Subject: New hand-held kitchen blender

Hello,

We sell kitchen appliances in North America and want a corded immersion blender for home cooks, who make soups, sauces and purees straight in the pot or in a jar. We plan on 150,000 a year.

It runs on 120 V from a two-pin polarised NEMA 1-15 outlet. Many of our customers have no earth, so it must be double insulated. We want at least 500 W and a cord of at least 1.2 m. The user needs five speeds, must see at a glance which one is set, and must be able to change it with the hand that holds the blender. It must stop when that hand lets go. Hands will be wet.

The working end must pass a 76 mm jar opening and reach at least 200 mm into a deep pot of food near boiling. The blade must stay at least 5 mm off the pot's floor, and no metal may touch that floor, as many pots are coated. The part that goes into the food has to come off by hand, without tools, for washing under the tap.

The whole thing should lie in a 500 mm drawer and weigh less than 1.5 kg with its cord. People run a blender like this for up to a minute at a time. It must stand one such minute at full load, and several at an ordinary load, before it is put away.

Users lean on these things: allow for 40 N sideways at the bottom end and 50 N of thumb on any control.

We mould, cast, press, machine, weld, plate and paint, and have our own electronics line. Our regular suppliers cover forgings, extrusions, sintered parts, springs, rubber, glass, motors and standard hardware.

Please send us a worked-out design.

Regards,
Product Manager, Kitchen Appliances

**Design reasoning**

**What the pot, the jar and the hand ask for**

I take 625 W, a quarter over the least asked for. That draws 625 / 120 = 5.2 A, well inside a 10 A cord and switch. If a quarter of the power is lost in the motor, 469 W at 13,000 rpm (1,361 rad/s) gives 0.34 N m. I design the drive for 0.4 N m.

The hardest load is the sideways push. 40 N at the feet, 239 mm below the joint of wand and motor unit, bends that joint with 9.6 N m.

**Where the motor goes**

A bought permanent-magnet motor, 45 x 80 mm, gives the power. A universal motor would need no rectifier, but its field winding adds heat inside a closed housing.

With the motor in the grip, the can, a gap of 2.7 mm and a 2.2 mm wall make a handle about 55 mm thick. I put the motor below the hand instead. The grip then holds only controls, electronics and the cord's end, and narrows to about 42 mm. This costs length, but the stack still comes to 450 mm: bell 76, tube 109, cup 54, band 18, motor sleeve 94 and grip 99.

**A closed housing, and the heat in it**

Vents would cool the motor but let in water from wet hands, so there are none. The motor stores its heat: 156 W for 60 s in 576 g of mostly steel is about 36 K a minute. The rectifier and triac, at an estimated 13 W, share a 21 g aluminium heat sink and warm at much the same rate. The motor's thermal cut-out should therefore guard both, once its trip point is matched to their limits.

**Closing the shells round the motor**

Two shells of flame-retardant PC-ABS meet at the sides. Screws beside the motor are impossible, as a 6 mm boss does not fit in a 2.7 mm gap. Two screws close the head. Lower down, a drawn stainless sleeve and a plated ABS band hold the halves together.

The shells run on under the sleeve as 2.0 mm of insulation. A 51 x 3.5 O-ring in a gland 2.55 mm high pushes band and sleeve home. It also takes up the 0.1 mm left for the trimmed edge at each end of the sleeve.

**Two buttons under one thumb**

One button runs the motor while it is held, and the other steps the speed. Five lamps under a window in the top cap are to show the setting, but aren't in the model yet. A rotary dial in the top would need the second hand.

Each button moves 1.6 mm. The microswitch moves only 1 mm and the tactile switch 0.25 mm, so a silicone cushion in each stem takes the rest. The stem then lands on a ribbed carrier, and most of the thumb's 50 N goes into the shell, not the switch. Even the whole 50 N on the stem's end face is only 50 / 22 mm² = 2.3 MPa. A silicone membrane, clamped round its rim and tight on both stems, keeps splashes off the board.

**A wand that locks the way the blade drags**

Side latches would need buttons, springs and gaps right above the food. A bayonet needs no button or opening in the skin. Two 50 degree lugs on the nose plate meet ledges in the wand's cup, and a 50 degree twist draws the cup's rim tight on 9 degree ramps. The blade turns the way the wand locks, so drag on the bell tightens the joint. Two sprung arms click behind 45 degree flanks.

The drive passes through six pointed teeth, which find their mesh as the wand goes on. At 0.4 N m each tooth carries 12 N on about 6.5 mm² of flank, or 1.8 MPa. The drive side is glass-filled nylon with a closed tip that insulates the motor's shaft. The wand side is acetal.

**One steel surface, wide at both ends**

The wand is wide at the cup, 22 mm at the tube and wide again at the bell, so it cannot be drawn in one piece. Cup and bell are drawn from 0.76 mm stainless 304 and laser welded to a tube whose turned ends centre them. At the upper weld, 40 N x 185 mm on a 260 mm³ section gives 28 MPa.

The shaft runs in two sintered bushes about 99 mm apart. Each sits in a turned holder with a lip seal and an O-ring. Thrust goes into the upper bush alone, between two circlips and washers with 0.2 mm of float. An estimated 58 N/mm and 7 g at the blade put the shaft's first whirling speed near 27,000 rpm, twice the running speed; this is to be tested.

**The guard and the blade**

A bell of 76 mm would jam in the jar. The guard is 68.3 mm across, which leaves 3.8 mm all round. It is glass-filled nylon, moulded over the bell's pierced edge, and only its three feet touch the pot.

The four-pronged blade sweeps about 48 mm and clears the wall by 7 mm. Its hub sits 18.5 mm up, level with the side slots and so below the air that the bell traps. Its lowest tips are 13 mm up.

**Making 150,000 a year**

- Injection moulding pays for the plastic pieces. It asks for even walls, draft and bosses along the pull.
- Sleeve, cup and bell are deep drawn in stages, so their walls open toward the mouth and their holes come after drawing.
- Holders and coupling hubs are turned from bar. The shaft is ground and hard-chromed for its seals.
- The blade comes from a progressive die and is then hardened and ground.
- Membrane, cushions and motor dampers are compression moulded.
- Motor, cord, switches, rectifier, triac, bushes, seals, circlips and screws are bought in standard sizes.

**Order of assembly**

1. Mould the guard on the bell, weld bell and cup to the tube, and polish.
2. Rivet the blade to the shaft. Press in the lower holder and its seal, and feed the shaft up.
3. Add circlip, washer and upper holder, then the second washer, circlip and seal. Press on the coupling, fit the cup's insert and roll the rim over it.
4. Build buttons, membrane, carrier and board into the front shell. Lay in motor and cap, and close the rear shell with its cord.
5. Slide on sleeve and band, screw on the nose plate and twist on the wand.

**Check against the brief**

- 120 V, at least 500 W: met, 625 W.
- Double insulation: not shown yet. The 2.0 mm of plastic under the sleeve just equals what IEC 60335-1 asks of reinforced insulation, so the wall must grow by its moulding tolerance. A keyway as high as the plated band's ribs would leave only 1.1 mm behind it, where a fault in the motor could reach a wet hand. Key and keyway therefore end beside the motor mount. The keyway's end lies 1.8 mm below the motor's room and 1.1 mm outside it, so √(1.8² + 1.1²) = 2.1 mm of plastic is left between them. The key grips the shell over 4.5 mm instead of 8.3 mm, which leaves the band less to keep it from turning; the finished unit is to be tested.
- Cord of 1.2 m: met, 1.52 m with a NEMA 1-15 plug.
- Five speeds, shown and set by the holding hand: missed as yet. The buttons, window and lamp board are there, but the controller's circuit and program, which must step the triac and light the lamps, are still to be worked out. The model doesn't have them.
- Stop on release: open. A spring returns the button and frees its switch, but the board's circuit must still be drawn with that switch in the live line.
- Wet hands: no vents, and a sealed keypad; to be tested.
- 76 mm opening: met, 68.3 mm.
- Reach of 200 mm: met, 239 mm to the joint.
- Food near boiling: seals and bush oil are chosen for it; to be tested.
- Blade 5 mm off the floor, no metal on it: met, 13 mm and nylon feet.
- Wand off by hand: a 50 degree twist without tools, but its ease isn't proven. The torque to free the click and the ramps, which drag tightens, must be worked out and tested.
- 500 mm drawer: met, 450 mm.
- Under 1.5 kg: met, about 1.3 kg with the cord.
- One minute at full load: about 36 K by estimate, as a mean; the rise of the hotter windings must be worked out. I expect two such minutes, or about five at an ordinary load, then half an hour of cooling; to be tested.
- 40 N sideways: not shown as a whole. It puts 28 MPa on the weld, where 304 yields at about 205 MPa, and 40 x 241.5 / 38 = 254 N on the worst nose screw, with about 50 N more from the O-ring's push. The screws' hold, the motor's mount in the shells' groove, the rolled rim and the bayonet are to be worked out and tested.
- 50 N of thumb: met, on the stops. The nearer carrier screw gets 50 x 38 / 54 = 35 N, which puts 35 x 3.25 / 8 = 14 MPa on the carrier's 2 mm ear; PBT-GF30 bears over 100 MPa.

Some weak spots stay open. The high blade needs food about 21 mm deep to cover it. The cup has no drain and must be turned over after washing. The buyer has still to say whether both will do. The press fit alone keeps the bearing holders in the tube; its grip at the least overlap, 0.019 mm, must be worked out against the blade's thrust. With bought parts at the far end of their tolerances, 0.11 mm on the bush and 0.05 mm on each washer and circlip, the shaft's float can reach 0.2 + 0.11 + 4 x 0.05 = 0.51 mm, for which the couplings leave 1 mm.

design.py (build123d, millimetres) builds the pieces and their assembly, and ends with product, the parts list, where each made piece names the folder of its shop programs. Its other words: bodies: what moves as one, the first standing still; joins: how the copies of a body hold; joints: a tree, each at 0 in the pose drawn; holds_by: the pair that keeps a setting, or hand, or load; stops: copies that meet at the end of a range; followers: pushed along until they touch; springs: their two ends; cables: drawn only; order: each copy with the way it comes from, and how far; show: about six seconds of the product at work; stands: false if it is held, hung or bolted down; pushed: stays until it is moved on; bends: pressed aside as the other moves; limbs: a latch, tab or flap that bends as part of its piece; yearly: how many are made in a year; spec: the ratings, loads, sizes and flows of such a product; turn: leaves its place by turning; tolerances: datums, sizes and fits that matter, by piece. Part 1 of 2:

FILE: design.py
"""Corded five-speed immersion blender, 120 V, 625 W, with a twist-off wand."""
import math
from functools import cache

from build123d import *


# Heights over the feet
GUARD_H, SEAM_Z, SLEEVE_Z, GRIP_Z, TOP_Z = 26.5, 239, 257, 351, 450
BLADE_Z, MOTOR_Z, TUBE_Z, TUBE_L = 18.5, 253, 76, 109  # blade, level with the guard's slots; motor; the tube's polished welds

# Outlines are (radius, height) or (radius, height, fillet), from the bottom up.
# Shells: heights from the sleeve's top edge
WALL, SEAT_R, ROOM_R, FOOT_R, SHELL_FOOT = 2.2, 27.2, 25.2, 23.2, -103.5
GRIP = [(28.8, -25), (27.4, 17, 200), (19.5, 57, 50), (27.5, 85, 6), (25, 94.5, 6), (19.2, 98.5)]
PANEL = [(40, 7), (29, 21.5, 4), (22, 57, 52), (26.3, 72.5, 7), (26.7, 77, 7), (36, 104)]
PANEL_Y = 4.5  # the scooped button panel is turned about an axis this far behind the grip's
NOTCH = [(0, -18, 70), (17.5, -14.5, 3), (20, -1.5, 4.5), (27, 0), (30, 0), (30, 5)]  # right half
LIP = 1.2  # the front shell's lip in the rear shell
SHELL_SCREWS, SHELL_FLOOR = [(-18.5, 84), (18.5, 84)], 2.5
BOSS_D, PILOT_D, CLEAR_D = 6, 2.45, 3.2  # for 2.9 mm thread-forming screws
KEY_W, MOUNT_KEY_DEPTH = 4, 23.3  # keys of mount and cap

# Buttons and what lies behind them: depths are in front of the axis
KEYS_Z, KEY_PITCH, KEY_PLAY, KEY_PROUD = 47.5, 22, 0.25, 0.9
KEY_OUTLINE = [(-7.4, -8.25, 2.5), (7.4, -8.25, 2.5), (6, 8.25, 2.5), (-6, 8.25, 2.5)]
FLANGE_DEPTH, MEMBRANE_DEPTH, CARRIER_DEPTH, STOP_DEPTH, BOARD_DEPTH = 15.1, 12.5, 9.7, 7.5, -3.8
MEMBRANE_T, CARRIER_T, BOARD_T, STEM_D, STEM_BORE = 1.5, 2, 1.6, 7.7, 5.4
KEY_TRAVEL, KEY_GAP, MEMBRANE_WEB, MEMBRANE_SQUEEZE = 1.6, 0.2, 0.9, 0.3
CUSHION_D, CUSHION_L, CUSHION_HEAD = 3.4, 9.3, 1
SPRING_D, SPRING_WIRE, SPRING_COILS, SPRING_FREE = 5.2, 0.5, 6, 12.3  # 1 N/mm: power trips at 6.5 N, speed at 5
MICRO_H, MICRO_TRAVEL, MICRO_X, MICRO_PINS = 11.8, 1, -2.5, [8, -0.8, -8]  # 20 x 10 x 6.4 microswitch, which trips at half its travel: COM, NO, NC
TACT_H, TACT_TRAVEL, TACT_PINS, TACT_D = 13, 0.25, (6.5, 4.5), 3.5  # 6 x 6 tactile switch
FRAME, FRAME_RIB, FRAME_DEPTH = (28.8, 47.5), 1.5, 7  # the carrier's ribs
CARRIER_SCREWS, BOARD_SCREWS = [(0, -27), (0, 27)], [(-8, 20.5), (3, -20.5)]
BOARD = [(22, -56.5, 1), (22, -26, 5), (16.5, 2, 5), (16.5, 30, 1), (13, 30, 1), (13, 40, 1)]  # right half
PADS = {"live": (-10, 37), "neutral": (10, 37), "plus": (-20, -43), "minus": (-16, -53)}
WIRE_HOLE_D, PIN_HOLES = 1.6, {"Microswitch": 1.5, "Tactile switch": 1.1, "Rectifier": 1.6, "Triac": 1.2}
LEAD_AT, LEAD_PITCH = (-9.5, -3), 1.5  # socket of the lamp lead
REST_AT, REST = (21.8, -48.5), (3.6, 1)  # ribs of both shells hold the board's edges beside the heat sink

# Heat sink: heights over the board. Its 21 g warm no faster than the motor, whose cut-out thus guards both
SINK_Y, SINK_L, SINK_W, SINK_H, SINK_FOOT = -45, 23, 18, 23, (11, 5.5)  # the narrow foot keeps 2.5 mm or more from pads and legs
FINS, FIN_T, FIN_H = 4, 2.4, 4.5
SINK_PITCH, SINK_HOLE_H, SINK_PILOT_D, SINK_PILOT_L = 15, 16, 2.4, 10
SINK_SCREWS = [(0, SINK_Y + side * SINK_PITCH / 2) for side in (-1, 1)]
RECTIFIER_T, TRIAC_TAB_T, LEG_PITCH, LEG_OFFSET, LEG_STAGGER = 3.5, 1.3, 2.54, 2.6, 3.8  # GBU and TO-220 cases

# Cap and lamp board: heights from the cap's top
CAP_R, CAP_T, CAP_FLANGE_R, CAP_H, LAMP_DROP = 19, 2, 20.6, 5.7, 7
WINDOW, WINDOW_Y, LAMPS, LAMP_PITCH = (21, 3.5), -5, 5, 4
LAMP_BOARD, LAMP_SCREWS, LAMP_HOLE_D, LAMP_LEAD_Y = (33, 18), [(-12.5, 3), (12.5, 3)], 2.4, 5

# Cord: depths are behind the axis
CORD_D, CORD_Z, PLUG_Y = 6, 82, 260  # SVT 18/2
BOOT_D, BOOT_SEAT, BOOT_PAD, BOOT_END = 10, 22.5, 28, 55
CLAMP_DEPTH, CLAMP_T, CLAMP_X, CLAMP_Z, CLAMP_GAP = 10.7, 3.5, 7, 71.5, 4.5

# Motor and its mount
MOTOR_D, MOTOR_L, MOTOR_BOSS_D, MOTOR_PITCH, TAG_X, TAG_H = 45, 80, 17.5, 29, 16, 6
AXLE_D, AXLE_L, MOTOR_BOSS_H, MOUNT_T = 5, 23, 5, 3
DAMPER_H, DAMPER_ZS, DAMPER_RIBS = 8, [261, 299], 12

# Sleeve, band and nose plate: heights from the seam
TRIM = 0.1  # room for the trimmed edge of a drawn shell
SLEEVE_T, BAND_BORE_R, LEDGE_T, BAND_RIBS, BAND_RIB_T = 0.61, 30, 2, 8, 1.4
SLEEVE = [(31, SLEEVE_Z - GRIP_Z + TRIM), (28, -TRIM)]
BAND_R, BAND_H = 32, SLEEVE_Z - SEAM_Z
BAND_KEY_H = MOTOR_Z - SEAM_Z - 0.8  # key and keyway end beside the motor mount, so that 2 mm of plastic or more parts the plated band from the motor's room
BAND_FOOT, GLAND_R, GLAND_H = 0.3, 25.5, 2.55  # a 51 x 3.5 O-ring under the ledge pushes band and sleeve home and is then still squeezed by 0.75
NOSE_T, NOSE_SCREW_R, STEP_R, STEP_H, NECK_R, SPIGOT_H = 2.5, 19, 15.5, 8, 12.5, 22
LUG_R, LUG_Z, LUG_H, LUG_ARC, TWIST = 15.3, -16, 3.5, 50, 50
RAMP, RAMP_BITE, SPARE_ARC = 9, 0.03, 3  # the ramps wedge the cup tight; the spare arc takes up 0.12 of tolerance
DETENT_AT, DETENT_R = 65, 14.4  # the point of a square-cornered nub, before it is rounded
SOCKET_R, SOCKET_T, SOCKET_TOP, SOCKET_FOOT, RING_FOOT = 15.55, 2.3, -3, -25, -14
ARM_W, ARM_SLOT, ARM_ROOT = 8, 1.3, -22

# Couplings
TEETH, TOOTH_ARC, ROOT_R, TOOTH_R, TOOTH_PLAY = 6, 23, 4.3, 6.2, 0.6
DRIVE_Z, TOOTH_H, DRIVEN_Z, DRIVEN_H = 218, 10, 205, 22
HUB_D, HUB_L, HUB_BORE, HUB_GROOVE_D, HUB_GROOVE_W = 7.8, 10, 4.97, 6.8, 2

# Wand
TUBE_D = 22
SHEET_T, TUBE_WALL, NECK_PILOT_D, NECK_PILOT_L = 0.76, 1.5, 20.4, 1.5  # the tube's ends centre cup and bell for welding
CUP = [(TUBE_D / 2, TUBE_Z + TUBE_L - SEAM_Z), (TUBE_D / 2, -47.5, 14), (31.25, -23.5, 25), (31.5, 0)]
RIM_R, RIM_KEYS, RIM_KEY_R, RIM_KEY_W = 28.7, 4, 29.9, 6  # the rolled rim and the insert's keys in it
RIBS, RIB_T, RIB_FOOT = 6, 1.6, -23  # the insert's ribs
BELL = [(32.1, 21.5), (28.3, 46, 75), (TUBE_D / 2, 70, 14), (TUBE_D / 2, TUBE_Z)]
BELL_HOLES, BELL_HOLE_D, BELL_HOLE_Z = 6, 2, 24  # they key the guard
GUARD_R, GUARD_WIDEST, GUARD_ROUND, FEET = 34.2, 9, 0.7, 3
GUARD = [(33.4, 0), (GUARD_R + 0.4, GUARD_WIDEST, 50), (32.3, GUARD_H, 0.4)]
ARCH = [(28, -0.5), (22.5, 0.5, 7), (17.5, 7.5, 20), (14, 15, 8)]  # right half
SLOT = [(-9.3, 20.5, 1.5), (-9.3, 16, 2.5), (3, 13.8, 20), (15.5, 13, 1.6), (12, 18, 6), (7.5, 20.5, 6)]
SEAT_D, SEAT_L, HOLDER_L, HOLDER_OUT, HOLDER_FIT = 19.3, 10.5, 19, 9.5, 0.04  # the press fit alone keeps each holder in the tube
SEAT_MOUTH_D, SEAT_MOUTH_L = 19.5, 3  # leads the holder in, and keeps its seat clear of the weld
BRIM_D, BRIM_T, COLLAR_D, COLLAR_L = 24.2, 0.8, 21, 3.3  # the holder's brim closes the flared neck, with a 21 x 1.5 O-ring right behind it
SEAL_D, SEAL_W, BUSH_D, BUSH_L, BUSH_FLANGE_T, BUSH_DEPTH, FLANGE_BORE = 16, 7, 10, 10, 2, 11.5, 14.5
SHAFT_D, END_D, TAIL_D, FLATS, CLIP_D, CLIP_W = 5.96, 5, 5.5, 3.2, 5.7, 0.8  # 6 f7 once plated; grooves for DIN 471 circlips
CLIP_T, SHIM_T, END_FLOAT = 0.7, 0.5, 0.2  # a shim and a circlip at each end of the upper bush take the thrust
HEAD_D, HEAD_H = 7, 1  # the riveted end
BLADE_T, BLADE_BEND_X, BLADE_BEND_R, BLADE_ROOT_R, BEVEL, PRONG_ANGLES = 0.91, 8, 1.5, 1.5, 20, [-20, 5, -20, 5]
PRONG = [(11, -4), (24, 1), (24, 4, 1)]  # in the flat; the first side cuts

LEDGE_Z = NOSE_T + GLAND_H
NOSE_SEAL_Z = MOTOR_Z - MOTOR_BOSS_H - SEAL_W
HOLDER_ZS = (TUBE_Z - HOLDER_OUT, TUBE_Z + TUBE_L + HOLDER_OUT)
DRIVE_TOP = MOTOR_Z - AXLE_L + HUB_L
SHAFT_Z = BLADE_Z + BLADE_T
SHAFT_L = DRIVEN_Z + HUB_L - SHAFT_Z
BUSH_TOP = HOLDER_ZS[1] - BUSH_DEPTH + BUSH_FLANGE_T
SHIM_ZS = (BUSH_TOP - BUSH_L - END_FLOAT / 2 - SHIM_T, BUSH_TOP + END_FLOAT / 2)
CLIP_ZS = (SHIM_ZS[0] - CLIP_T, SHIM_ZS[1] + SHIM_T)
GROOVE_ZS = (CLIP_ZS[0] - SHAFT_Z, CLIP_ZS[1] + CLIP_T - CLIP_W - SHAFT_Z)
KEYS = {"power": (1, BOARD_DEPTH + MICRO_H + KEY_GAP), "speed": (-1, BOARD_DEPTH + TACT_H + KEY_GAP)}  # up or down, and the depth of the cushion's tip
UP = (Align.CENTER, Align.CENTER, Align.MIN)
DOWN = (Align.CENTER, Align.CENTER, Align.MAX)


def profile(corners):
    """A face through corners (x, y) or (x, y, fillet)."""
    with BuildSketch() as face:
        Polygon(*[c[:2] for c in corners], align=None)
        for x, y, radius in (c for c in corners if len(c) > 2):
            fillet(face.vertices().sort_by_distance((x, y, 0))[0], radius)
    flat = face.face()
    return flat if flat.normal_at().Z > 0 else -flat


def mirrored(corners):
    return [(-x, *rest) for x, *rest in corners[::-1]]


def inset(line, t):
    """The outline that lies t further in."""
    ways = [(Vector(*b[:2]) - Vector(*a[:2])).normalized() for a, b in zip(line, line[1:])]
    moved = []
    for corner, a, b in zip(line, ways[:1] + ways, ways + ways[-1:]):
        p = Vector(*corner[:2]) + Vector(-a.Y - b.Y, a.X + b.X) * (t / (1 + a.dot(b)))
        moved.append((p.X, p.Y, *[r - t * math.copysign(1, a.cross(b).Z) for r in corner[2:]]))
    return moved


def turned(corners, start=0, end=360):
    """A section revolved about z."""
    with BuildPart() as body:
        with BuildSketch(Plane.XZ.rotated((0, 0, start))):
            add(profile(corners))
        revolve(axis=Axis.Z, revolution_arc=end - start)
    return body.part


def filled(line):
    """All that lies inside an outline."""
    return turned([(0, line[0][1]), *line, (0, line[-1][1])])


def ring(inner, outer, low, high, start=0, end=360):
    return turned([(inner, low), (outer, low), (outer, high), (inner, high)], start, end)


def boss():
    """The section of a screw boss at its mouth."""
    return Face(Wire.make_circle(BOSS_D / 2), [Wire.make_circle(PILOT_D / 2)])


def radius_at(a, b, z):
    return a[0] + (b[0] - a[0]) * (z - a[1]) / (b[1] - a[1])


# ---- Grip ----
def panel(depth):
    return Pos(0, PANEL_Y) * filled(inset(PANEL, depth))


@cache
def grip(depth):
    """The grip's body, from so deep under its skin."""
    return filled(inset([(ROOM_R + WALL, SHELL_FOOT + 1.5), *GRIP[1:]], depth)) - scoop(depth)


def scoop(depth):
    line = inset(PANEL, depth)
    return Pos(0, PANEL_Y) * turned([*line, (60, line[-1][1]), (60, line[0][1])], 180, 360)


def notch(play=0):
    """The tongues of the grip and the notches of the sleeve."""
    with BuildPart() as prism:
        with BuildSketch(Plane.XZ):
            add(profile(NOTCH + mirrored(NOTCH[1:])))
            if play:
                offset(amount=play)
        extrude(amount=40, both=True)
    return prism.part


def key_outline(grow, way=1):
    """One button, narrow end up or down; with way 0, the outline round both."""
    if way:
        return profile([(x, y * way, r) for x, y, r in inset([KEY_OUTLINE[-1], *KEY_OUTLINE, KEY_OUTLINE[0]], -grow)[1:-1]])
    wide, (narrow, top, r) = KEY_OUTLINE[1][0] + grow, KEY_OUTLINE[2]
    x, y = narrow + grow, top + KEY_PITCH / 2 + grow
    return profile([(wide + 0.2, 0, 30), (x, y, r + grow), (-x, y, r + grow), (-wide - 0.2, 0, 30), (-x, -y, r + grow), (x, -y, r + grow)])


@cache
def housing():
    """Both shells as one, without their bosses."""
    mount, cap = MOTOR_Z - GRIP_Z, TOP_Z - GRIP_Z - CAP_H
    room = [(FOOT_R, SHELL_FOOT), (FOOT_R, mount - MOUNT_T), (ROOM_R, mount - MOUNT_T), (ROOM_R, mount + 0.1), (FOOT_R, mount + 0.1), (FOOT_R, mount + 1.4), (ROOM_R, mount + 1.6)]
    for z in (z - GRIP_Z + side for z in DAMPER_ZS for side in (-0.9, DAMPER_H + 0.9)):  # ribs beside the dampers
        room += [(ROOM_R, z - 0.8), (ROOM_R - 1.2, z - 0.6), (ROOM_R - 1.2, z + 0.6), (ROOM_R, z + 0.8)]
    room += [(ROOM_R, *GRIP[1][1:]), *inset(GRIP, WALL)[2:4], (23.5, cap - 2.1), (18.8, cap - 1.6), (18.8, cap - 0.1), (CAP_FLANGE_R + 0.2, cap - 0.1),
             (CAP_FLANGE_R + 0.2, cap + 1.7), (GRIP[-1][0], cap + 1.7), (GRIP[-1][0], cap + 10)]
    with BuildPart() as shell:
        add(filled([(FOOT_R, SHELL_FOOT), (SEAT_R - 0.5, SHELL_FOOT + 0.25), (SEAT_R, SHELL_FOOT + 1.2), (SEAT_R, GRIP[0][1]), *GRIP]))
        add(ring(SEAT_R, 35, GRIP[0][1] - 1, 0) - notch(), mode=Mode.SUBTRACT)
        add(scoop(0), mode=Mode.SUBTRACT)
        add(filled(room) - scoop(WALL), mode=Mode.SUBTRACT)
    return shell.part


def front_side(play):
    """What belongs to the front shell: all before the axis, and the lip."""
    with BuildPart() as side:
        with Locations((0, 0, -2)):
            Box(80, 2 * (LIP + 2 * play), 184 + 2 * play)
        add(filled(inset([(ROOM_R + WALL, SHELL_FOOT), *GRIP[1:]], WALL / 2 - play)), mode=Mode.INTERSECT)
        Box(80, 40, 240, align=(Align.CENTER, Align.MAX, Align.CENTER))
    return side.part


def mount_key():  # one in each shell
    with BuildPart() as key:
        with BuildSketch(behind(MOUNT_KEY_DEPTH, MOTOR_Z - GRIP_Z - MOUNT_T / 2)):
            Rectangle(KEY_W, MOUNT_T + 1)
        extrude(amount=-3)
    return key.part


def board_rests():
    return [Pos(side * REST_AT[0], KEYS_Z + REST_AT[1]) * Face.make_rect(*REST) for side in (-1, 1)]


def make_front_shell():
    keys = lambda depth: Plane.XZ.offset(depth).shift_origin((0, -depth, KEYS_Z))
    with BuildPart() as inside:
        with BuildSketch(keys(MEMBRANE_DEPTH)):  # seat of the membrane
            add(key_outline(2.8, 0))
            SlotOverall(13, 1.6, mode=Mode.SUBTRACT)
        extrude(amount=14, taper=-1)
        with BuildSketch(keys(CARRIER_DEPTH)):
            with Locations(*CARRIER_SCREWS):
                add(boss())
        with BuildSketch(Plane.XZ):
            with Locations(*SHELL_SCREWS):
                add(boss())
        with BuildSketch(Plane.XZ.offset(BOARD_DEPTH)):
            add(board_rests())
        extrude(amount=20, taper=-0.6)
        add(Rot(0, 0, 180) * mount_key())
        add(grip(WALL / 2), mode=Mode.INTERSECT)
    with BuildPart() as bar:  # the raised bar between the buttons
        with BuildSketch(keys(15)):
            SlotOverall(19, 2.4)
        extrude(amount=8, taper=1)
        add(Pos(0, PANEL_Y) * turned(inset(PANEL, -0.6) + inset(PANEL, 1)[::-1]), mode=Mode.INTERSECT)
    with BuildPart() as shell:
        add(housing())
        add(front_side(0), mode=Mode.INTERSECT)
        add([inside.part, bar.part])
        with BuildSketch(keys(MEMBRANE_DEPTH)):  # room for the buttons' flanges
            add(key_outline(1.4, 0))
        extrude(amount=FLANGE_DEPTH - MEMBRANE_DEPTH, mode=Mode.SUBTRACT)
        with BuildSketch(keys(FLANGE_DEPTH)):
            for way in (1, -1):
                add(Pos(0, way * KEY_PITCH / 2) * key_outline(KEY_PLAY, way))
        extrude(amount=12, taper=1, mode=Mode.SUBTRACT)
    return shell.part


def behind(depth, z=0):
    """A sketch plane so far behind the axis; a negative extrusion runs to the rear."""
    return Plane((0, depth, z), x_dir=(1, 0, 0), z_dir=(0, -1, 0))


def rear_holes():
    """The wells of the two shell screws, the boot's hole and the band's keyway"""
    with BuildPart() as holes:
        with BuildSketch(behind(SHELL_FLOOR)):
            with Locations(*SHELL_SCREWS):
                Circle(3)
        with BuildSketch(behind(BOOT_SEAT, CORD_Z)):
            Circle(BOOT_D / 2)
        extrude(amount=-25, taper=-0.6)
        with Locations((0, SEAT_R, SEAM_Z + BAND_KEY_H + 0.6 - GRIP_Z)):
            Box(BAND_RIB_T + 0.3, 1.8, 12, align=DOWN)
    return holes.part


def make_rear_shell():
    with BuildPart() as inside:
        with BuildSketch(behind(0)):
            with Locations(*SHELL_SCREWS):
                Circle(4.3)
        with BuildSketch(behind(BOOT_SEAT, CORD_Z)):
            Circle(BOOT_D / 2 + 2)
        with BuildSketch(behind(CLAMP_DEPTH + CLAMP_T, CLAMP_Z)):
            with GridLocations(2 * CLAMP_X, 0, 2, 1):
                Circle(BOSS_D / 2)
        with BuildSketch(behind(CLAMP_DEPTH + CLAMP_T + CLAMP_GAP, CLAMP_Z)):  # the cord is clamped on these two ribs
            with GridLocations(0, 4.4, 1, 2):
                Rectangle(2 * CLAMP_X, 1.2)
        with BuildSketch(behind(BOARD_T - BOARD_DEPTH)):
            add(board_rests())
        extrude(amount=-25, taper=-0.6)
        with BuildSketch(behind(CAP_R + 0.4, TOP_Z - GRIP_Z - CAP_H + 0.8)):  # the cap's key
            Rectangle(KEY_W, 2.4)
        extrude(amount=-3)
        add(mount_key())
        add(grip(WALL / 2), mode=Mode.INTERSECT)
        with BuildSketch(behind(BOOT_PAD, CORD_Z)):  # a flat for the boot's barb
            Circle(BOOT_D / 2 + 1.7)
        extrude(amount=BOOT_PAD - BOOT_SEAT - 1, taper=-1)
    with BuildPart() as shell:
        add(housing())
        add(front_side(0.1), mode=Mode.SUBTRACT)
        add(inside.part)
        add(rear_holes(), mode=Mode.SUBTRACT)
        with BuildSketch(behind(0)):
            with Locations(*SHELL_SCREWS):
                Circle(CLEAR_D / 2)
        extrude(amount=-SHELL_FLOOR, mode=Mode.SUBTRACT)
        with BuildSketch(behind(CLAMP_DEPTH + CLAMP_T, CLAMP_Z)):
            with GridLocations(2 * CLAMP_X, 0, 2, 1):
                Circle(PILOT_D / 2)
        extrude(amount=-6.7, taper=0.6, mode=Mode.SUBTRACT)
    return shell.part


def button(way, tip):
    """A hollow cap that follows the panel; its stem holds cushion and spring, and stops on the carrier."""
    here = Pos(0, 0, -KEYS_Z - way * KEY_PITCH / 2)
    with BuildPart() as hollow:
        with BuildSketch(Plane.XZ.offset(FLANGE_DEPTH - 1)):
            add(key_outline(-1.4, way))
        extrude(amount=12, taper=1)
        add(here * panel(1.8 - KEY_PROUD), mode=Mode.INTERSECT)
    with BuildPart() as stem:
        with BuildSketch(Plane.XZ.offset(STOP_DEPTH + KEY_TRAVEL)):
            Circle(STEM_D / 2)
        extrude(amount=18, taper=-0.6)
        add(here * panel(0), mode=Mode.INTERSECT)
    with BuildPart() as cap:
        with BuildSketch(Plane.XZ.offset(FLANGE_DEPTH)):
            add(key_outline(0, way))
        extrude(amount=12, taper=1)
        add(here * panel(-KEY_PROUD), mode=Mode.INTERSECT)
        fillet(cap.faces().sort_by(Axis.Y)[0].edges(), 0.7)
        with BuildSketch(Plane.XZ.offset(FLANGE_DEPTH)):  # flange
            add(key_outline(1.1, way))
        extrude(amount=-1)
        add(hollow.part, mode=Mode.SUBTRACT)
        add(stem.part)
        with BuildSketch(Plane.XZ.offset(tip + CUSHION_L)):
            Circle(STEM_BORE / 2)
        extrude(amount=-12, taper=-0.6, mode=Mode.SUBTRACT)
    return cap.part


def make_power_button():
    return button(*KEYS["power"])


def make_speed_button():
    return button(*KEYS["speed"])


def make_key_cushion():  # a pin of 80 Shore silicone that works the switch and takes the rest of the stroke
    r, head, neck = CUSHION_D / 2, STEM_BORE / 2 + 0.05, CUSHION_L - CUSHION_HEAD
    return filled([(r - 0.05, 0, 0.4), (r + 0.05, neck), (head, neck), (head, CUSHION_L)])


def spring_length(key):
    return KEYS[key][1] + CUSHION_L - CUSHION_HEAD - STOP_DEPTH

def make_power_spring():
    return ring(SPRING_D / 2 - SPRING_WIRE, SPRING_D / 2, 0, spring_length("power"))


def make_speed_spring():
    return ring(SPRING_D / 2 - SPRING_WIRE, SPRING_D / 2, 0, spring_length("speed"))

def make_membrane():
    with BuildPart() as membrane:
        with BuildSketch():
            add(key_outline(2.8, 0))
            with GridLocations(0, KEY_PITCH, 1, 2):
                Circle(STEM_D / 2 - 0.1, mode=Mode.SUBTRACT)
        extrude(amount=-MEMBRANE_T)
        with BuildSketch(Plane.XY.offset(-MEMBRANE_WEB)):  # a thin web inside the sealing rim
            add(key_outline(1.2, 0))
        extrude(amount=-MEMBRANE_T, mode=Mode.SUBTRACT)
    return membrane.part


def make_board_carrier():
    post, well, (w, h) = CARRIER_DEPTH - CARRIER_T - BOARD_DEPTH, CARRIER_DEPTH - STOP_DEPTH, FRAME
    with BuildPart() as carrier:
        with BuildSketch():
            RectangleRounded(w, h, 3)
            SlotCenterToCenter(2 * CARRIER_SCREWS[1][1] - 4, 12, rotation=90)
            with Locations(*CARRIER_SCREWS):
                Circle(CLEAR_D / 2, mode=Mode.SUBTRACT)
        extrude(amount=-CARRIER_T)
        with BuildSketch():  # this rim squeezes the membrane's by a fifth
            add(key_outline(2.8, 0))
            add(key_outline(1.2, 0), mode=Mode.SUBTRACT)
        extrude(amount=MEMBRANE_DEPTH - CARRIER_DEPTH - MEMBRANE_T + MEMBRANE_SQUEEZE)
        with BuildSketch(Plane.XY.offset(-CARRIER_T)):  # a frame of ribs bears the seal and the thumb
            RectangleRounded(w, h, 3)
        extrude(amount=-FRAME_DEPTH, taper=0.6)
        with BuildSketch(Plane.XY.offset(-CARRIER_T)):
            with GridLocations(0, (h - FRAME_RIB) / 2, 1, 2):
                RectangleRounded(w - 2 * FRAME_RIB, (h - 3 * FRAME_RIB) / 2, 1.5)
        extrude(amount=-FRAME_DEPTH, taper=-0.6, mode=Mode.SUBTRACT)
        with GridLocations(0, KEY_PITCH, 1, 2):  # wells that guide and stop the stems and seat the springs
            Cylinder(STEM_D / 2 + 1.5, well + 0.9, align=DOWN)
            Cylinder(STEM_D / 2 + 0.25, well, align=DOWN, mode=Mode.SUBTRACT)
            Cylinder(TACT_D / 2 + 0.3, well + 0.9, align=DOWN, mode=Mode.SUBTRACT)
        with Locations(*[(x, y, -CARRIER_T) for x, y in BOARD_SCREWS]):
            Cone(BOSS_D / 2 - 0.15, BOSS_D / 2, post, align=DOWN)
            Cone(PILOT_D / 2, PILOT_D / 2 - post / 100, post, align=DOWN, mode=Mode.SUBTRACT)
    return carrier.part


def pins():
    """Where the terminals of the switches and the power parts stand on the power board, from pin 1 on."""
    (x, y), face = TACT_PINS, SINK_W / 2
    return {"Microswitch": [(MICRO_X + pin, KEY_PITCH / 2) for pin in MICRO_PINS],
            "Tactile switch": [(i * x / 2, j * y / 2 - KEY_PITCH / 2) for j in (1, -1) for i in (-1, 1)],
            "Rectifier": [(-face - 1.1, SINK_Y + k * LEG_PITCH) for k in (3, 1, -1, -3)],
            "Triac": [(face + LEG_OFFSET + abs(k) * LEG_STAGGER, SINK_Y + k * LEG_PITCH) for k in (-1, 0, 1)]}


def make_power_board():
    with BuildPart() as board:
        with BuildSketch():
            add(profile(BOARD + mirrored(BOARD)))
            for spots, d in ((BOARD_SCREWS + SINK_SCREWS, CLEAR_D), (PADS.values(), WIRE_HOLE_D), *((pins()[name], d) for name, d in PIN_HOLES.items())):
                with Locations(*spots):
                    Circle(d / 2, mode=Mode.SUBTRACT)
        extrude(amount=BOARD_T)
    return board.part


def sink_section():
    """The extruded section: a foot, a face for each power part, and fins."""
    w, (foot, shoulder), root, pitch = SINK_W / 2, SINK_FOOT, SINK_H - FIN_H, (SINK_W - FIN_T) / (FINS - 1)
    side = [(foot / 2, 0), (foot / 2, shoulder), (w, shoulder), (w, SINK_H)]
    gaps = [corner for x in (w - k * pitch for k in range(FINS - 1)) for corner in ((x - FIN_T, SINK_H), (x - FIN_T, root), (x - pitch, root), (x - pitch, SINK_H))]
    return side + gaps + mirrored(side)


def make_heat_sink():
    with BuildPart() as sink:
        with BuildSketch():
            add(profile(sink_section()))
        extrude(amount=SINK_L / 2, both=True)
        with Locations(Plane.XZ), GridLocations(0, SINK_PITCH, 1, 2):
            Hole(SINK_PILOT_D / 2, SINK_PILOT_L)
        with Locations(Plane.YZ), Locations((SINK_HOLE_H, 0)):
            Hole(SINK_PILOT_D / 2)
    return sink.part


def make_top_cap():
    with BuildPart() as cap:
        add(turned([(0, 0), (CAP_R, 0, 0.8), (CAP_R + 0.1, 1.6 - CAP_H), (CAP_FLANGE_R - 0.05, 1.6 - CAP_H), (CAP_FLANGE_R, -CAP_H),
                    (CAP_R - 1.6, -CAP_H), (CAP_R - 1.7, -CAP_T, 0.6), (0, -CAP_T)]))
        with BuildSketch():
            with Locations((0, WINDOW_Y)):
                SlotOverall(*WINDOW)
        extrude(amount=-CAP_T, mode=Mode.SUBTRACT)
        with Locations(*[(x, y, -LAMP_DROP) for x, y in LAMP_SCREWS]):
            Cone(2.3, 2.4, LAMP_DROP - CAP_T, align=UP)
            Cone(0.9, 0.84, LAMP_DROP - 1.4, align=UP, mode=Mode.SUBTRACT)
        with Locations((0, CAP_FLANGE_R, -CAP_H)):  # keyway
            Box(KEY_W + 0.3, 2.8, 1.6, align=UP, mode=Mode.SUBTRACT)
    return cap.part


def make_window():
    with BuildPart() as window:
        with BuildSketch():
            SlotOverall(WINDOW[0] - 0.1, WINDOW[1] - 0.1)
        extrude(amount=CAP_T)
        with BuildSketch():  # welded ultrasonically under the cap
            SlotOverall(WINDOW[0] + 3, WINDOW[1] + 3)
        extrude(amount=-1.2)
    return window.part


def make_lamp_board():
    with BuildPart() as board:
        with BuildSketch():
            RectangleRounded(*LAMP_BOARD, 3)
            with Locations(*LAMP_SCREWS):
                Circle(LAMP_HOLE_D / 2, mode=Mode.SUBTRACT)
        extrude(amount=BOARD_T)
    return board.part


def make_cord_boot():  # pulled through from inside until its barb springs out
    r, bore, barb, end = BOOT_D / 2, CORD_D / 2, BOOT_PAD - BOOT_SEAT + 0.2, BOOT_END - BOOT_SEAT
    return turned([(bore + 1.6, -2.5), (r + 1.5, -2.5), (r + 1.5, 0), (r + 0.1, 0), (r + 0.1, barb), (r + 0.8, barb),
                   (bore + 1.1, end, 0.5), (bore - 0.1, end), (bore + 0.25, -1, 2)])


def make_cord_clamp():
    with BuildPart() as clamp:
        with BuildSketch():
            SlotCenterToCenter(2 * CLAMP_X, 7.5)
            with GridLocations(2 * CLAMP_X, 0, 2, 1):
                Circle(CLEAR_D / 2, mode=Mode.SUBTRACT)
        extrude(amount=CLAMP_T)
        with BuildSketch(Plane.XY.offset(CLAMP_T)):  # this tooth kinks the cord between the shell's two ribs
            Rectangle(2 * CLAMP_X - BOSS_D - 0.8, 2)
        extrude(amount=0.7, taper=30)
    return clamp.part


# ---- Motor, sleeve and nose ----
def make_motor_mount():
    post = MOTOR_Z - MOUNT_T - SEAM_Z - NOSE_T
    with BuildPart() as mount:
        with BuildSketch():
            Circle(ROOM_R - 0.2)
            Circle(MOTOR_BOSS_D / 2 + 0.05, mode=Mode.SUBTRACT)
            with GridLocations(MOTOR_PITCH, 0, 2, 1):
                Circle(4.5 / 2, mode=Mode.SUBTRACT)
            with GridLocations(0, 2 * ROOM_R, 1, 2):
                Rectangle(KEY_W + 0.3, 2 * (ROOM_R - MOUNT_KEY_DEPTH + 0.2), mode=Mode.SUBTRACT)
        extrude(amount=-MOUNT_T)
        with Locations((0, 0, -MOUNT_T)), PolarLocations(NOSE_SCREW_R, 4, 45):
            Cone(BOSS_D / 2, BOSS_D / 2 + 0.15, post, align=DOWN)
            Cone(PILOT_D / 2, PILOT_D / 2 - post / 100, post, align=DOWN, mode=Mode.SUBTRACT)
    return mount.part


def make_damper():  # it bears on the can with ribs only, so the fan's air returns along the shells
    tips, inner, outer = MOTOR_D / 2 - 0.2, ROOM_R - 1.2, ROOM_R + 0.2
    with BuildPart() as damper:
        with BuildSketch():
            Circle(outer)
            Circle(inner, mode=Mode.SUBTRACT)
            with PolarLocations(tips, DAMPER_RIBS):
                Rectangle(inner - tips + 0.3, 2.5, align=(Align.MIN, Align.CENTER))
        extrude(amount=DAMPER_H)
    return damper.part


def pointed_teeth(inner, outer, height):
    """Coupling teeth that stand on z = 0 and end in a point. Their flanks are radial, and so bear flat on each other."""
    slope = math.tan(math.radians(TOOTH_ARC / 2))
    with BuildPart() as tooth:
        with BuildSketch():
            add(profile([(inner, -inner * slope), (outer, -outer * slope), (outer, outer * slope), (inner, inner * slope)]))
        extrude(amount=height, taper=0.6)
        with BuildSketch(Plane.YZ):
            add(profile([(-2, 0), (2, 0), (2, height - 4), (0.25, height), (-0.25, height), (-2, height - 4)]))
        extrude(amount=outer, mode=Mode.INTERSECT)
    return [Rot(0, 0, k * 360 / TEETH) * tooth.part for k in range(TEETH)]


@cache
def make_coupling_hub():  # knurled, moulded into each coupling and pressed on its shaft's knurl
    r, bore, low, high = HUB_D / 2, HUB_BORE / 2, (HUB_L - HUB_GROOVE_W) / 2, (HUB_L + HUB_GROOVE_W) / 2
    return turned([(bore, 0), (r, 0), (r, low), (HUB_GROOVE_D / 2, low), (HUB_GROOVE_D / 2, high), (r, high), (r, HUB_L), (bore, HUB_L)])


def hub_room():
    return make_coupling_hub() + Cylinder(HUB_GROOVE_D / 2 - 0.5, HUB_L, align=UP)


def make_drive_coupling():
    end = DRIVE_TOP - DRIVE_Z
    with BuildPart() as coupling:
        with Locations((0, 0, end - TOOTH_H)):
            add(pointed_teeth(ROOT_R - 1, TOOTH_R + 1, TOOTH_H))
        Cone(TOOTH_R + 0.15, TOOTH_R - 0.1, end, align=UP, mode=Mode.INTERSECT)
        add(filled([(TOOTH_R + 0.3, 0), (TOOTH_R + 0.15, end - TOOTH_H), (ROOT_R + 0.05, end - TOOTH_H), (ROOT_R - 0.1, end)]))
        add([hub_room(), filled([(2.4, HUB_L), (2.25, end - 2, 1)])], mode=Mode.SUBTRACT)  # the closed tip insulates the motor's shaft
    return coupling.part


def make_sleeve():
    (foot_r, foot), (top_r, top) = SLEEVE
    with BuildPart() as sleeve:
        add(turned([*SLEEVE, (top_r - SLEEVE_T, top), (foot_r - SLEEVE_T, foot)]))
        add(notch(TRIM), mode=Mode.SUBTRACT)
    return sleeve.part


def make_band():
    spigot, floor = SLEEVE[0][0] - SLEEVE_T - 0.15, LEDGE_Z + LEDGE_T
    with BuildPart() as band:
        add(turned([(BAND_BORE_R + 0.15, BAND_FOOT), (BAND_R + 0.1, BAND_FOOT, 0.6), (BAND_R - 0.1, BAND_H, 0.6), (spigot, BAND_H), (spigot - 0.15, BAND_H + 3), (spigot - 1.25, BAND_H + 3),
                    (spigot - 1.4, floor, 0.5), (GLAND_R + 0.25, floor), (GLAND_R + 0.25, LEDGE_Z), (BAND_BORE_R, LEDGE_Z)]))
        with BuildSketch(Plane.XY.offset(floor)):  # ribs that hoop the shells
            with PolarLocations(SEAT_R, BAND_RIBS, 180 / BAND_RIBS):
                Rectangle(3, BAND_RIB_T, align=(Align.MIN, Align.CENTER))
        extrude(amount=BAND_H - floor - 1, taper=0.6)
        with BuildSketch(Plane.XY.offset(floor)):  # a shorter key
            with Locations((0, SEAT_R + 1.2)):
                Rectangle(BAND_RIB_T, 3.8)
        extrude(amount=BAND_KEY_H - floor, taper=0.6)
    return band.part


def ramp(z):
    """The sloping plane in which a lug and its ledge meet."""
    return Pos(0, 0, z) * Rot(-RAMP, 0, 0)


def make_nose_plate():
    web, seat, top = NOSE_T - STEP_H, NOSE_SEAL_Z - SEAM_Z - 0.2, MOTOR_Z - MOUNT_T - SEAM_Z - 0.3
    wall, pilot, foot = LEDGE_Z + LEDGE_T, MOTOR_BOSS_D / 2 + 0.05, LUG_Z - LUG_H
    tower = [(TOOTH_R + 1.1, web - 2, 0.5), (TOOTH_R + 1, seat), (SEAL_D / 2 - 0.06, seat), (SEAL_D / 2, seat + SEAL_W - 1.2), (pilot - 0.02, seat + SEAL_W), (pilot + 0.02, top),
             (pilot + 1.3, top), (pilot + 1.5, web, 0.5)]  # it holds the shaft's seal and centres on the motor's boss
    plate = [(STEP_R - 2.35, web, 0.5), (STEP_R - 2.2, NOSE_T, 0.5), (GLAND_R - 2, NOSE_T, 0.5), (GLAND_R - 1.9, wall), (GLAND_R - 0.06, wall, 0.5), (GLAND_R, NOSE_T),
             (BAND_BORE_R - 0.05, NOSE_T), (BAND_BORE_R, 0)]
    spigot = [(STEP_R + 0.05, 0), (STEP_R - 0.05, 0.8 - STEP_H), (STEP_R - 0.85, -STEP_H), (NECK_R, -STEP_H), (NECK_R - 0.15, 2 - SPIGOT_H), (NECK_R - 1.2, -SPIGOT_H),
              (NECK_R - 2.2, -SPIGOT_H), (NECK_R - 2.35, web - 2, 0.5)]
    with BuildPart() as lug:
        add(turned([(NECK_R - 1, foot), (LUG_R - 1, foot), (LUG_R, foot + 1), (LUG_R, LUG_Z + 2), (NECK_R - 1, LUG_Z + 2)], -LUG_ARC / 2, LUG_ARC / 2))
        split(bisect_by=Plane(ramp(LUG_Z)), keep=Keep.BOTTOM)
    with BuildPart() as nose:
        add(turned(tower + plate + spigot))
        with PolarLocations(0, 2):
            add(lug.part)
        with BuildSketch(Plane.XY.offset(-STEP_H)):
            with PolarLocations(DETENT_R + 0.12, 2, DETENT_AT):  # locked, each nub lies behind a flank of 45 degrees
                add(profile([(0, -1.2), (1.5, -2.7), (1.5, 1.55), (0, 0.05)]))
            with PolarLocations(DETENT_R + 0.1, 2, DETENT_AT + TWIST):  # it enters on a wide flat, which then lifts it
                Rectangle(2, 12, align=(Align.MIN, Align.CENTER))
        extrude(amount=STEP_H, taper=0.6, mode=Mode.SUBTRACT)
        with PolarLocations(NOSE_SCREW_R, 4, 45):
            Cylinder(CLEAR_D / 2, NOSE_T, align=UP, mode=Mode.SUBTRACT)
    return nose.part


# ---- Wand ----
def cup_bore(z):
    return radius_at(*CUP[-2:], z) - SHEET_T


def make_cup():
    line = [*CUP[:-1], (*CUP[-1], 2 * SHEET_T), (RIM_R, 0)]  # the rim is rolled over the insert
    with BuildPart() as cup:
        add(turned(line + inset(line, SHEET_T)[::-1]))
        with PolarLocations(RIM_KEY_R + 0.2, RIM_KEYS):
            Box(3, RIM_KEY_W + 0.4, 1, align=(Align.MAX, Align.CENTER, Align.MAX), mode=Mode.SUBTRACT)
    return cup.part


def arm_slots():
    """The slots that free the two detent arms."""
    with BuildPart() as slots:
        with BuildSketch(Plane.XY.offset(ARM_ROOT)):
            with GridLocations(2 * SOCKET_R - 1, ARM_W + ARM_SLOT, 2, 2):
                Rectangle(8, ARM_SLOT)
        extrude(amount=-ARM_ROOT, taper=-0.6)
    return slots.part


def make_cup_insert():
    top, tight, half, outer = -SHEET_T, 0.04, LUG_ARC / 2, SOCKET_R + SOCKET_T
    socket = [(SOCKET_R + 0.13, SOCKET_FOOT), (outer - 0.13, SOCKET_FOOT), (outer, RING_FOOT), (outer - 0.15, SOCKET_TOP), (SOCKET_R + 1.2, SOCKET_TOP),
              (SOCKET_R + 0.1, SOCKET_TOP - 1.4), (SOCKET_R, RING_FOOT)]
    section, entry, back, arm_arc = (NECK_R + 0.25, SOCKET_R + 1, LUG_Z - LUG_H, LUG_Z + LUG_H), SPARE_ARC - half, 180 - half - TWIST, 19.5
    with BuildPart() as catch:  # a ramped ledge and a wall at each end of the twist: only the window between them lets a lug pass
        add(ring(*section, entry, half + SPARE_ARC))
        split(bisect_by=Plane(ramp(LUG_Z - RAMP_BITE)), keep=Keep.TOP)
        add([ring(*section, half + SPARE_ARC, DETENT_AT - arm_arc), ring(*section, DETENT_AT + arm_arc, back)])
        for edge in (entry, back):  # chamfers lead the lug into the window
            with Locations(Rot(0, 0, edge) * Pos(LUG_R, 0, section[3])):
                Box(8, 2, 2, rotation=(45, 0, 0), mode=Mode.SUBTRACT)
    with BuildPart() as nub:  # ramped at both ends
        for out, z in ((1.2, RING_FOOT - 3), (0, RING_FOOT), (0.14, SOCKET_TOP - 2.5), (1.8, SOCKET_TOP - 0.5)):
            with BuildSketch(Plane.XY.offset(z)):
                add(Pos(DETENT_R + out, 0) * profile([(0, 0, 0.5), (3, -3), (3, 3)]))
        loft(ruled=True)
        Cylinder(SOCKET_R + 1.5, -SOCKET_FOOT, align=DOWN, mode=Mode.INTERSECT)
    with BuildPart() as ribs:  # their feet stand on the cup's curve
        for reach, to in ((2, SOCKET_TOP - 1), (1.7, RIB_FOOT)):
            with BuildSketch(Plane.XY.offset(RING_FOOT)):
                with PolarLocations(SOCKET_R + 1, RIBS, 30):
                    Rectangle(cup_bore(RING_FOOT) - SOCKET_R - reach, RIB_T, align=(Align.MIN, Align.CENTER))
            extrude(amount=to - RING_FOOT, taper=0.6)
        add(filled(inset(CUP, SHEET_T)), mode=Mode.INTERSECT)
    with BuildPart() as insert:
        add([turned(socket), ribs.part])
        add(turned([(cup_bore(RING_FOOT) - 2.1, RING_FOOT), (cup_bore(RING_FOOT) - 0.02, RING_FOOT, 0.5), (cup_bore(top) + tight, top, SHEET_T + 0.1), (cup_bore(top) - 2, top)]))
        key_arc = math.degrees(RIM_KEY_W / 2 / RIM_KEY_R)
        with PolarLocations(0, RIM_KEYS, -DETENT_AT):  # keys in the notches of the cup's rim
            add(ring(cup_bore(top) - 1.9, RIM_KEY_R, top - 1, -0.1, -key_arc, key_arc))
        with PolarLocations(0, 2):
            add([Rot(0, 0, -DETENT_AT) * catch.part, nub.part])
        add(arm_slots(), mode=Mode.SUBTRACT)
    return insert.part


def make_tube():
    end = [(TUBE_D / 2 - TUBE_WALL, SEAT_L), (SEAT_D / 2, SEAT_L), (SEAT_D / 2, SEAT_MOUTH_L - NECK_PILOT_L), (SEAT_MOUTH_D / 2, -NECK_PILOT_L),
           (NECK_PILOT_D / 2, -NECK_PILOT_L), (NECK_PILOT_D / 2, 0), (TUBE_D / 2, 0)]
    return turned(end + [(r, TUBE_L - z) for r, z in end[::-1]])


def make_bell(longer=0):
    rim = BELL[0][1] - longer
    line = [(radius_at(*BELL[:2], rim), rim), *BELL[1:]]
    with BuildPart() as bell:
        add(turned(line + inset(line, SHEET_T)[::-1]))
        with Locations((0, 0, BELL_HOLE_Z)), PolarLocations(BELL[0][0], BELL_HOLES):
            Cylinder(BELL_HOLE_D / 2, 6, rotation=(0, 90, 0), mode=Mode.SUBTRACT)
    return bell.part


def through_guard(corners, turn):
    """An outline drawn outward through the guard's wall; turn 0 is the front."""
    with BuildPart() as cut:
        with BuildSketch(Plane.XZ.offset(12)):
            add(profile(corners))
        extrude(amount=60)
    return Rot(0, 0, turn) * cut.part


def arches(grow=0):
    return [through_guard(inset(ARCH + mirrored(ARCH), -grow), (k + 0.5) * 360 / FEET) for k in range(FEET)]


def slots():
    """A slot over each foot. The mould's slides run along x and y, so the rear two are drawn sideways"""
    r = GUARD_R - 2
    seen = lambda skew: [(r * math.sin(math.asin(x / r) + math.radians(skew)), z, 0.7 * fillet_r) for x, z, fillet_r in SLOT]
    return [through_guard(SLOT, 0), *(through_guard(seen(side * (360 / FEET - 90)), side * 90) for side in (1, -1))]


def guard_room():
    """The inside of the bell, carried on down to the floor."""
    line = inset(BELL, SHEET_T)
    return filled([(line[0][0] + 0.22, -1), *line])

def make_guard():
    with BuildPart() as guard:
        add(turned([(0, 0), *GUARD, (0, GUARD_H)]))
        add([guard_room(), *arches()], mode=Mode.SUBTRACT)
        underside = guard.faces().filter_by(lambda face: face.normal_at().Z < -0.3)  # soles and arches
        fillet([edge for edge in underside.edges() if math.hypot((edge @ 0.5).X, (edge @ 0.5).Y) > GUARD[0][0] - 0.1], GUARD_ROUND)
        add([*slots(), make_bell(2 * TRIM)], mode=Mode.SUBTRACT)
    return guard.part

def make_bearing_holder():  # pressed in until its brim seats
    brim, collar, land = BRIM_D / 2, COLLAR_D / 2, (SEAT_D + HOLDER_FIT) / 2
    return turned([(SEAL_D / 2 + 0.2, 0), (brim, 0), (brim, BRIM_T), (collar, BRIM_T), (collar, COLLAR_L), (land, COLLAR_L + 2), (land, HOLDER_L - 1), (land - 0.2, HOLDER_L),
                   (BUSH_D / 2, HOLDER_L), (BUSH_D / 2, BUSH_DEPTH + 0.5), (BUSH_D / 2 + 0.5, BUSH_DEPTH),
                   (FLANGE_BORE / 2, BUSH_DEPTH), (FLANGE_BORE / 2, SEAL_W), (SEAL_D / 2, SEAL_W), (SEAL_D / 2, 0.6)])


def tail_section(grow=0):
    with BuildSketch() as section:
        Circle(TAIL_D / 2 + grow)
        Rectangle(2 * TAIL_D, FLATS + 2 * grow, mode=Mode.INTERSECT)
    return section.sketch


def shaft(tail):
    """The shaft before it is riveted: a tail with two flats below, a knurled seat for the coupling's hub above."""
    r, step = SHAFT_D / 2, SHAFT_L - HUB_L
    with BuildPart() as rod:
        add(filled([(TAIL_D / 2, 0), (r, 0.5), (r, step - 0.5), (TAIL_D / 2, step), (END_D / 2, step), (END_D / 2, SHAFT_L - 0.5), (END_D / 2 - 0.5, SHAFT_L)]))
        add([ring(CLIP_D / 2, SHAFT_D, z, z + CLIP_W) for z in GROOVE_ZS], mode=Mode.SUBTRACT)
        with BuildSketch():
            add(tail_section())
        extrude(amount=-tail)
    return rod.part


def rivet_head():
    return filled([(HEAD_D / 2 - HEAD_H, -HEAD_H), (HEAD_D / 2, -0.3), (HEAD_D / 2, 0)])


def make_shaft():
    with BuildPart() as rod:
        add(shaft(BLADE_T))
        add(Pos(0, 0, -BLADE_T) * rivet_head())
    return rod.part


def make_driven_coupling():
    floor, bore = HUB_L + 1.5, TOOTH_R + TOOTH_PLAY
    with BuildPart() as teeth:
        with Locations(Pos(0, 0, floor) * Rot(0, 0, 180 / TEETH)):
            add(pointed_teeth(ROOT_R, bore + 0.5, DRIVEN_H - floor))
        Cone(ROOT_R + TOOTH_PLAY - 0.25, ROOT_R + TOOTH_PLAY + 0.05, DRIVEN_H, align=UP, mode=Mode.SUBTRACT)
    with BuildPart() as coupling:
        add(turned([(0, 0), (HUB_D / 2 + 2, 0), (HUB_D / 2 + 2.15, floor - 2, 0.5), (bore + 1.8, floor - 2, 1), (bore + 2, DRIVEN_H), (bore + 0.15, DRIVEN_H), (bore, floor), (0, floor)]))
        add(hub_room(), mode=Mode.SUBTRACT)
        add(teeth.part)
    return coupling.part


def prong_bend(angle):
    """Half the bend allowance, and the move that takes a prong from the flat to its bent place."""
    half = math.radians(abs(angle)) * (BLADE_BEND_R + 0.43 * BLADE_T) / 2
    pivot = Pos(BLADE_BEND_X - half, 0, BLADE_T + BLADE_BEND_R if angle > 0 else -BLADE_BEND_R)
    return half, pivot, pivot * Rot(0, -angle, 0) * pivot.inverse() * Pos(-2 * half, 0, 0)


def make_blade():
    w, (a, b) = PRONG[-1][1], (Vector(*p) for p in PRONG[:2])
    with BuildPart() as wheel:
        with BuildSketch(Plane(a, x_dir=(b - a).rotate(Axis.Z, 90), z_dir=b - a)):
            Polygon((0, 0), (4, 4 * math.tan(math.radians(BEVEL))), (0, 4), align=None)
        extrude(amount=20)
    with BuildPart() as blade:
        with BuildSketch() as hub:
            for k, angle in enumerate(PRONG_ANGLES):
                Rectangle(BLADE_BEND_X - prong_bend(angle)[0], 2 * w, rotation=90 * k, align=(Align.MIN, Align.CENTER))
            fillet(hub.vertices().sort_by_distance((0, 0, 0))[:len(PRONG_ANGLES)], BLADE_ROOT_R)
            add(tail_section(0.02), mode=Mode.SUBTRACT)
        extrude(amount=BLADE_T)
        for k, angle in enumerate(PRONG_ANGLES):
            half, pivot, move = prong_bend(angle)
            root = Plane.YZ.offset(BLADE_BEND_X - half) * Pos(0, BLADE_T / 2) * Face.make_rect(2 * w, BLADE_T)
            with BuildPart(mode=Mode.PRIVATE) as prong:
                with BuildSketch():
                    add(profile([(BLADE_BEND_X + half, -w), *PRONG, (BLADE_BEND_X + half, w)]))
                extrude(amount=BLADE_T)
                add(wheel.part, mode=Mode.SUBTRACT)
            with Locations(Rot(0, 0, 90 * k)):
                add([Solid.revolve(root, abs(angle), Axis(pivot.position, (0, -angle, 0))), move * prong.part])
    return blade.part


# ---- Bought parts ----
def make_motor():
    with BuildPart() as can:
        add(filled([(MOTOR_BOSS_D / 2, -MOTOR_BOSS_H), (MOTOR_BOSS_D / 2, 0), (MOTOR_D / 2, 0, 1.5), (MOTOR_D / 2, MOTOR_L, 1), (7.5, MOTOR_L), (7.5, MOTOR_L + 4)]))
        Cylinder(AXLE_D / 2 + 0.03, 2 * MOTOR_L, mode=Mode.SUBTRACT)
        with GridLocations(MOTOR_PITCH, 0, 2, 1):
            Cylinder(2, 7, align=UP, mode=Mode.SUBTRACT)
        with Locations((-TAG_X, 0, MOTOR_L), (TAG_X, 0, MOTOR_L)):
            Box(0.8, 4.8, TAG_H, align=UP)
    return can.part


def make_motor_shaft():
    return filled([(AXLE_D / 2 - 0.4, -AXLE_L), (AXLE_D / 2, 0.4 - AXLE_L), (AXLE_D / 2, MOTOR_L - 1)])


def make_microswitch():
    with BuildPart() as case:
        with Locations((MICRO_X, 0)):
            Box(19.8, 6.4, 10.2, align=UP)
            with Locations(*[(x, 0) for x in MICRO_PINS]):
                Box(0.5, 1.2, 3.5, align=DOWN)
        with Locations((0, 0, 8)):
            Cylinder(1.05, 3, align=UP, mode=Mode.SUBTRACT)
    return case.part


def make_microswitch_plunger():
    return filled([(1, 9), (1, MICRO_H, 0.4)])


def make_tactile_switch():
    with BuildPart() as body:
        Box(6, 6, 3.5, align=UP)
        with GridLocations(*TACT_PINS, 2, 2):
            Box(0.3, 0.7, 3.5, align=DOWN)
            Box(0.8, 0.7, 1.3, align=UP)
        with Locations((0, 0, 2.2)):
            Cylinder(TACT_D / 2 + 0.1, 2, align=UP, mode=Mode.SUBTRACT)
    return body.part


def make_tactile_key():
    return filled([(TACT_D / 2, 2.7), (TACT_D / 2, TACT_H, 0.2)])


def make_rectifier():
    with BuildPart() as case:
        with BuildSketch(Plane.YZ.offset(-SINK_W / 2)):
            with Locations((SINK_Y, SINK_HOLE_H - 3.6)):
                Rectangle(22, 18.6)
            with Locations((SINK_Y, SINK_HOLE_H)):
                Circle(1.75, mode=Mode.SUBTRACT)
        extrude(amount=-RECTIFIER_T)
        with Locations(*pins()["Rectifier"]):
            Box(0.5, 1.2, 7)
    return case.part


def make_triac():
    foot = SINK_HOLE_H - 12.8
    with BuildPart() as case:
        for thick, high in ((TRIAC_TAB_T, 15.6), (4.5, 9.2)):
            with Locations((SINK_W / 2 + thick / 2, SINK_Y, foot)):
                Box(thick, 10, high, align=UP)
        with Locations(Plane.YZ), Locations((SINK_Y, SINK_HOLE_H)):
            Hole(1.85)
        for x, y in pins()["Triac"]:  # the outer legs are cranked away from the middle one
            root = SINK_W / 2 + LEG_OFFSET
            with Locations((root, y, 1)):
                Box(0.5, 0.8, foot, align=UP)
            with Locations(((root + x) / 2, y, 1)):
                Box(x - root + 0.5, 0.8, 0.5, align=UP)
            with Locations((x, y, 1)):
                Box(0.5, 0.8, 4.5, align=DOWN)
    return case.part


def make_plug():
    with BuildPart() as body:
        for z, w, d in ((0, 23, 14), (20, 13, 11)):
            with BuildSketch(Plane.XY.offset(z)):
                RectangleRounded(w, d, 4.2)
        loft()
        add(filled([(5, 20), (4, 35)]))
    return body.part


def make_plug_blades():  # NEMA 1-15P: the wide blade is neutral
    with BuildPart() as blades:
        for x, wide in ((-6.35, 7.94), (6.35, 6.35)):
            with Locations((x, 0)):
                Box(1.52, wide, 16.7, align=DOWN)
    return blades.part


def make_bush():
    r, end = BUSH_D / 2, BUSH_FLANGE_T - BUSH_L
    return turned([(3, end), (r - 0.3, end), (r, end + 0.3), (r, 0), (7, 0), (7, BUSH_FLANGE_T), (3, BUSH_FLANGE_T)])


def make_lip_seal(d):
    """Two lips with grease between them; the closed face, on z = 0, looks toward the food."""
    r, lip = SEAL_D / 2, d / 2
    return turned([(r - 0.1, 0), (r, 0.7), (r, SEAL_W - 0.7), (r - 0.3, SEAL_W), (r - 1.3, SEAL_W), (r - 1.4, 2), (lip + 2.1, 2), (lip + 2.5, 5.6), (lip + 1.6, 6.6),
                   (lip, 5), (lip + 1.4, 1.6), (lip, 0.5), (lip, 0)])


def make_thrust_washer():
    return ring(3, 6, 0, SHIM_T)


def make_circlip():
    with BuildPart() as clip:
        with BuildSketch():
            with Locations((0, 0.25)):
                Circle(3.9)
            with Locations((0, -3.4)):
                RectangleRounded(6.3, 3, 1)
            Circle(CLIP_D / 2, mode=Mode.SUBTRACT)
            Rectangle(1.5, 6, align=(Align.CENTER, Align.MAX), mode=Mode.SUBTRACT)
        extrude(amount=CLIP_T)
    return clip.part


def make_o_ring(bore, cord):
    with BuildPart() as seal:
        Torus((bore + cord) / 2, cord / 2)
    return seal.part


def make_screw(d, length, head_d, head_h, point):
    with BuildPart() as screw:
        add(filled([(point / 2, -length), (d / 2, d - point - length), (d / 2, 0), (head_d / 2, 0), (head_d / 2, head_h, head_h / 2)]))
        with Locations((0, 0, head_h)), PolarLocations(0, 2, 0, 180):
            Box(d, d / 4, head_h / 2, align=DOWN, mode=Mode.SUBTRACT)
    return screw.part


def at_keys(depth, x=0, y=0):
    """A place behind the buttons, its z toward the front."""
    return Location((x, -depth, GRIP_Z + KEYS_Z + y), (90, 0, 0))


def at_rear(depth, x, z):
    """A place behind the axis, its z toward the rear."""
    return Location((x, depth, GRIP_Z + z), (-90, 0, 0))


FLIP = Rot(180, 0, 0)
ENDS = [Pos(0, 0, HOLDER_ZS[0]), Pos(0, 0, HOLDER_ZS[1]) * FLIP]  # the two bearing holders, z into the tube

if __name__ == "__main__":
    screw, long_screw = make_screw(2.9, 9.5, 5.5, 2.4, 0.6), make_screw(2.9, 13, 5.5, 2.4, 0.6)
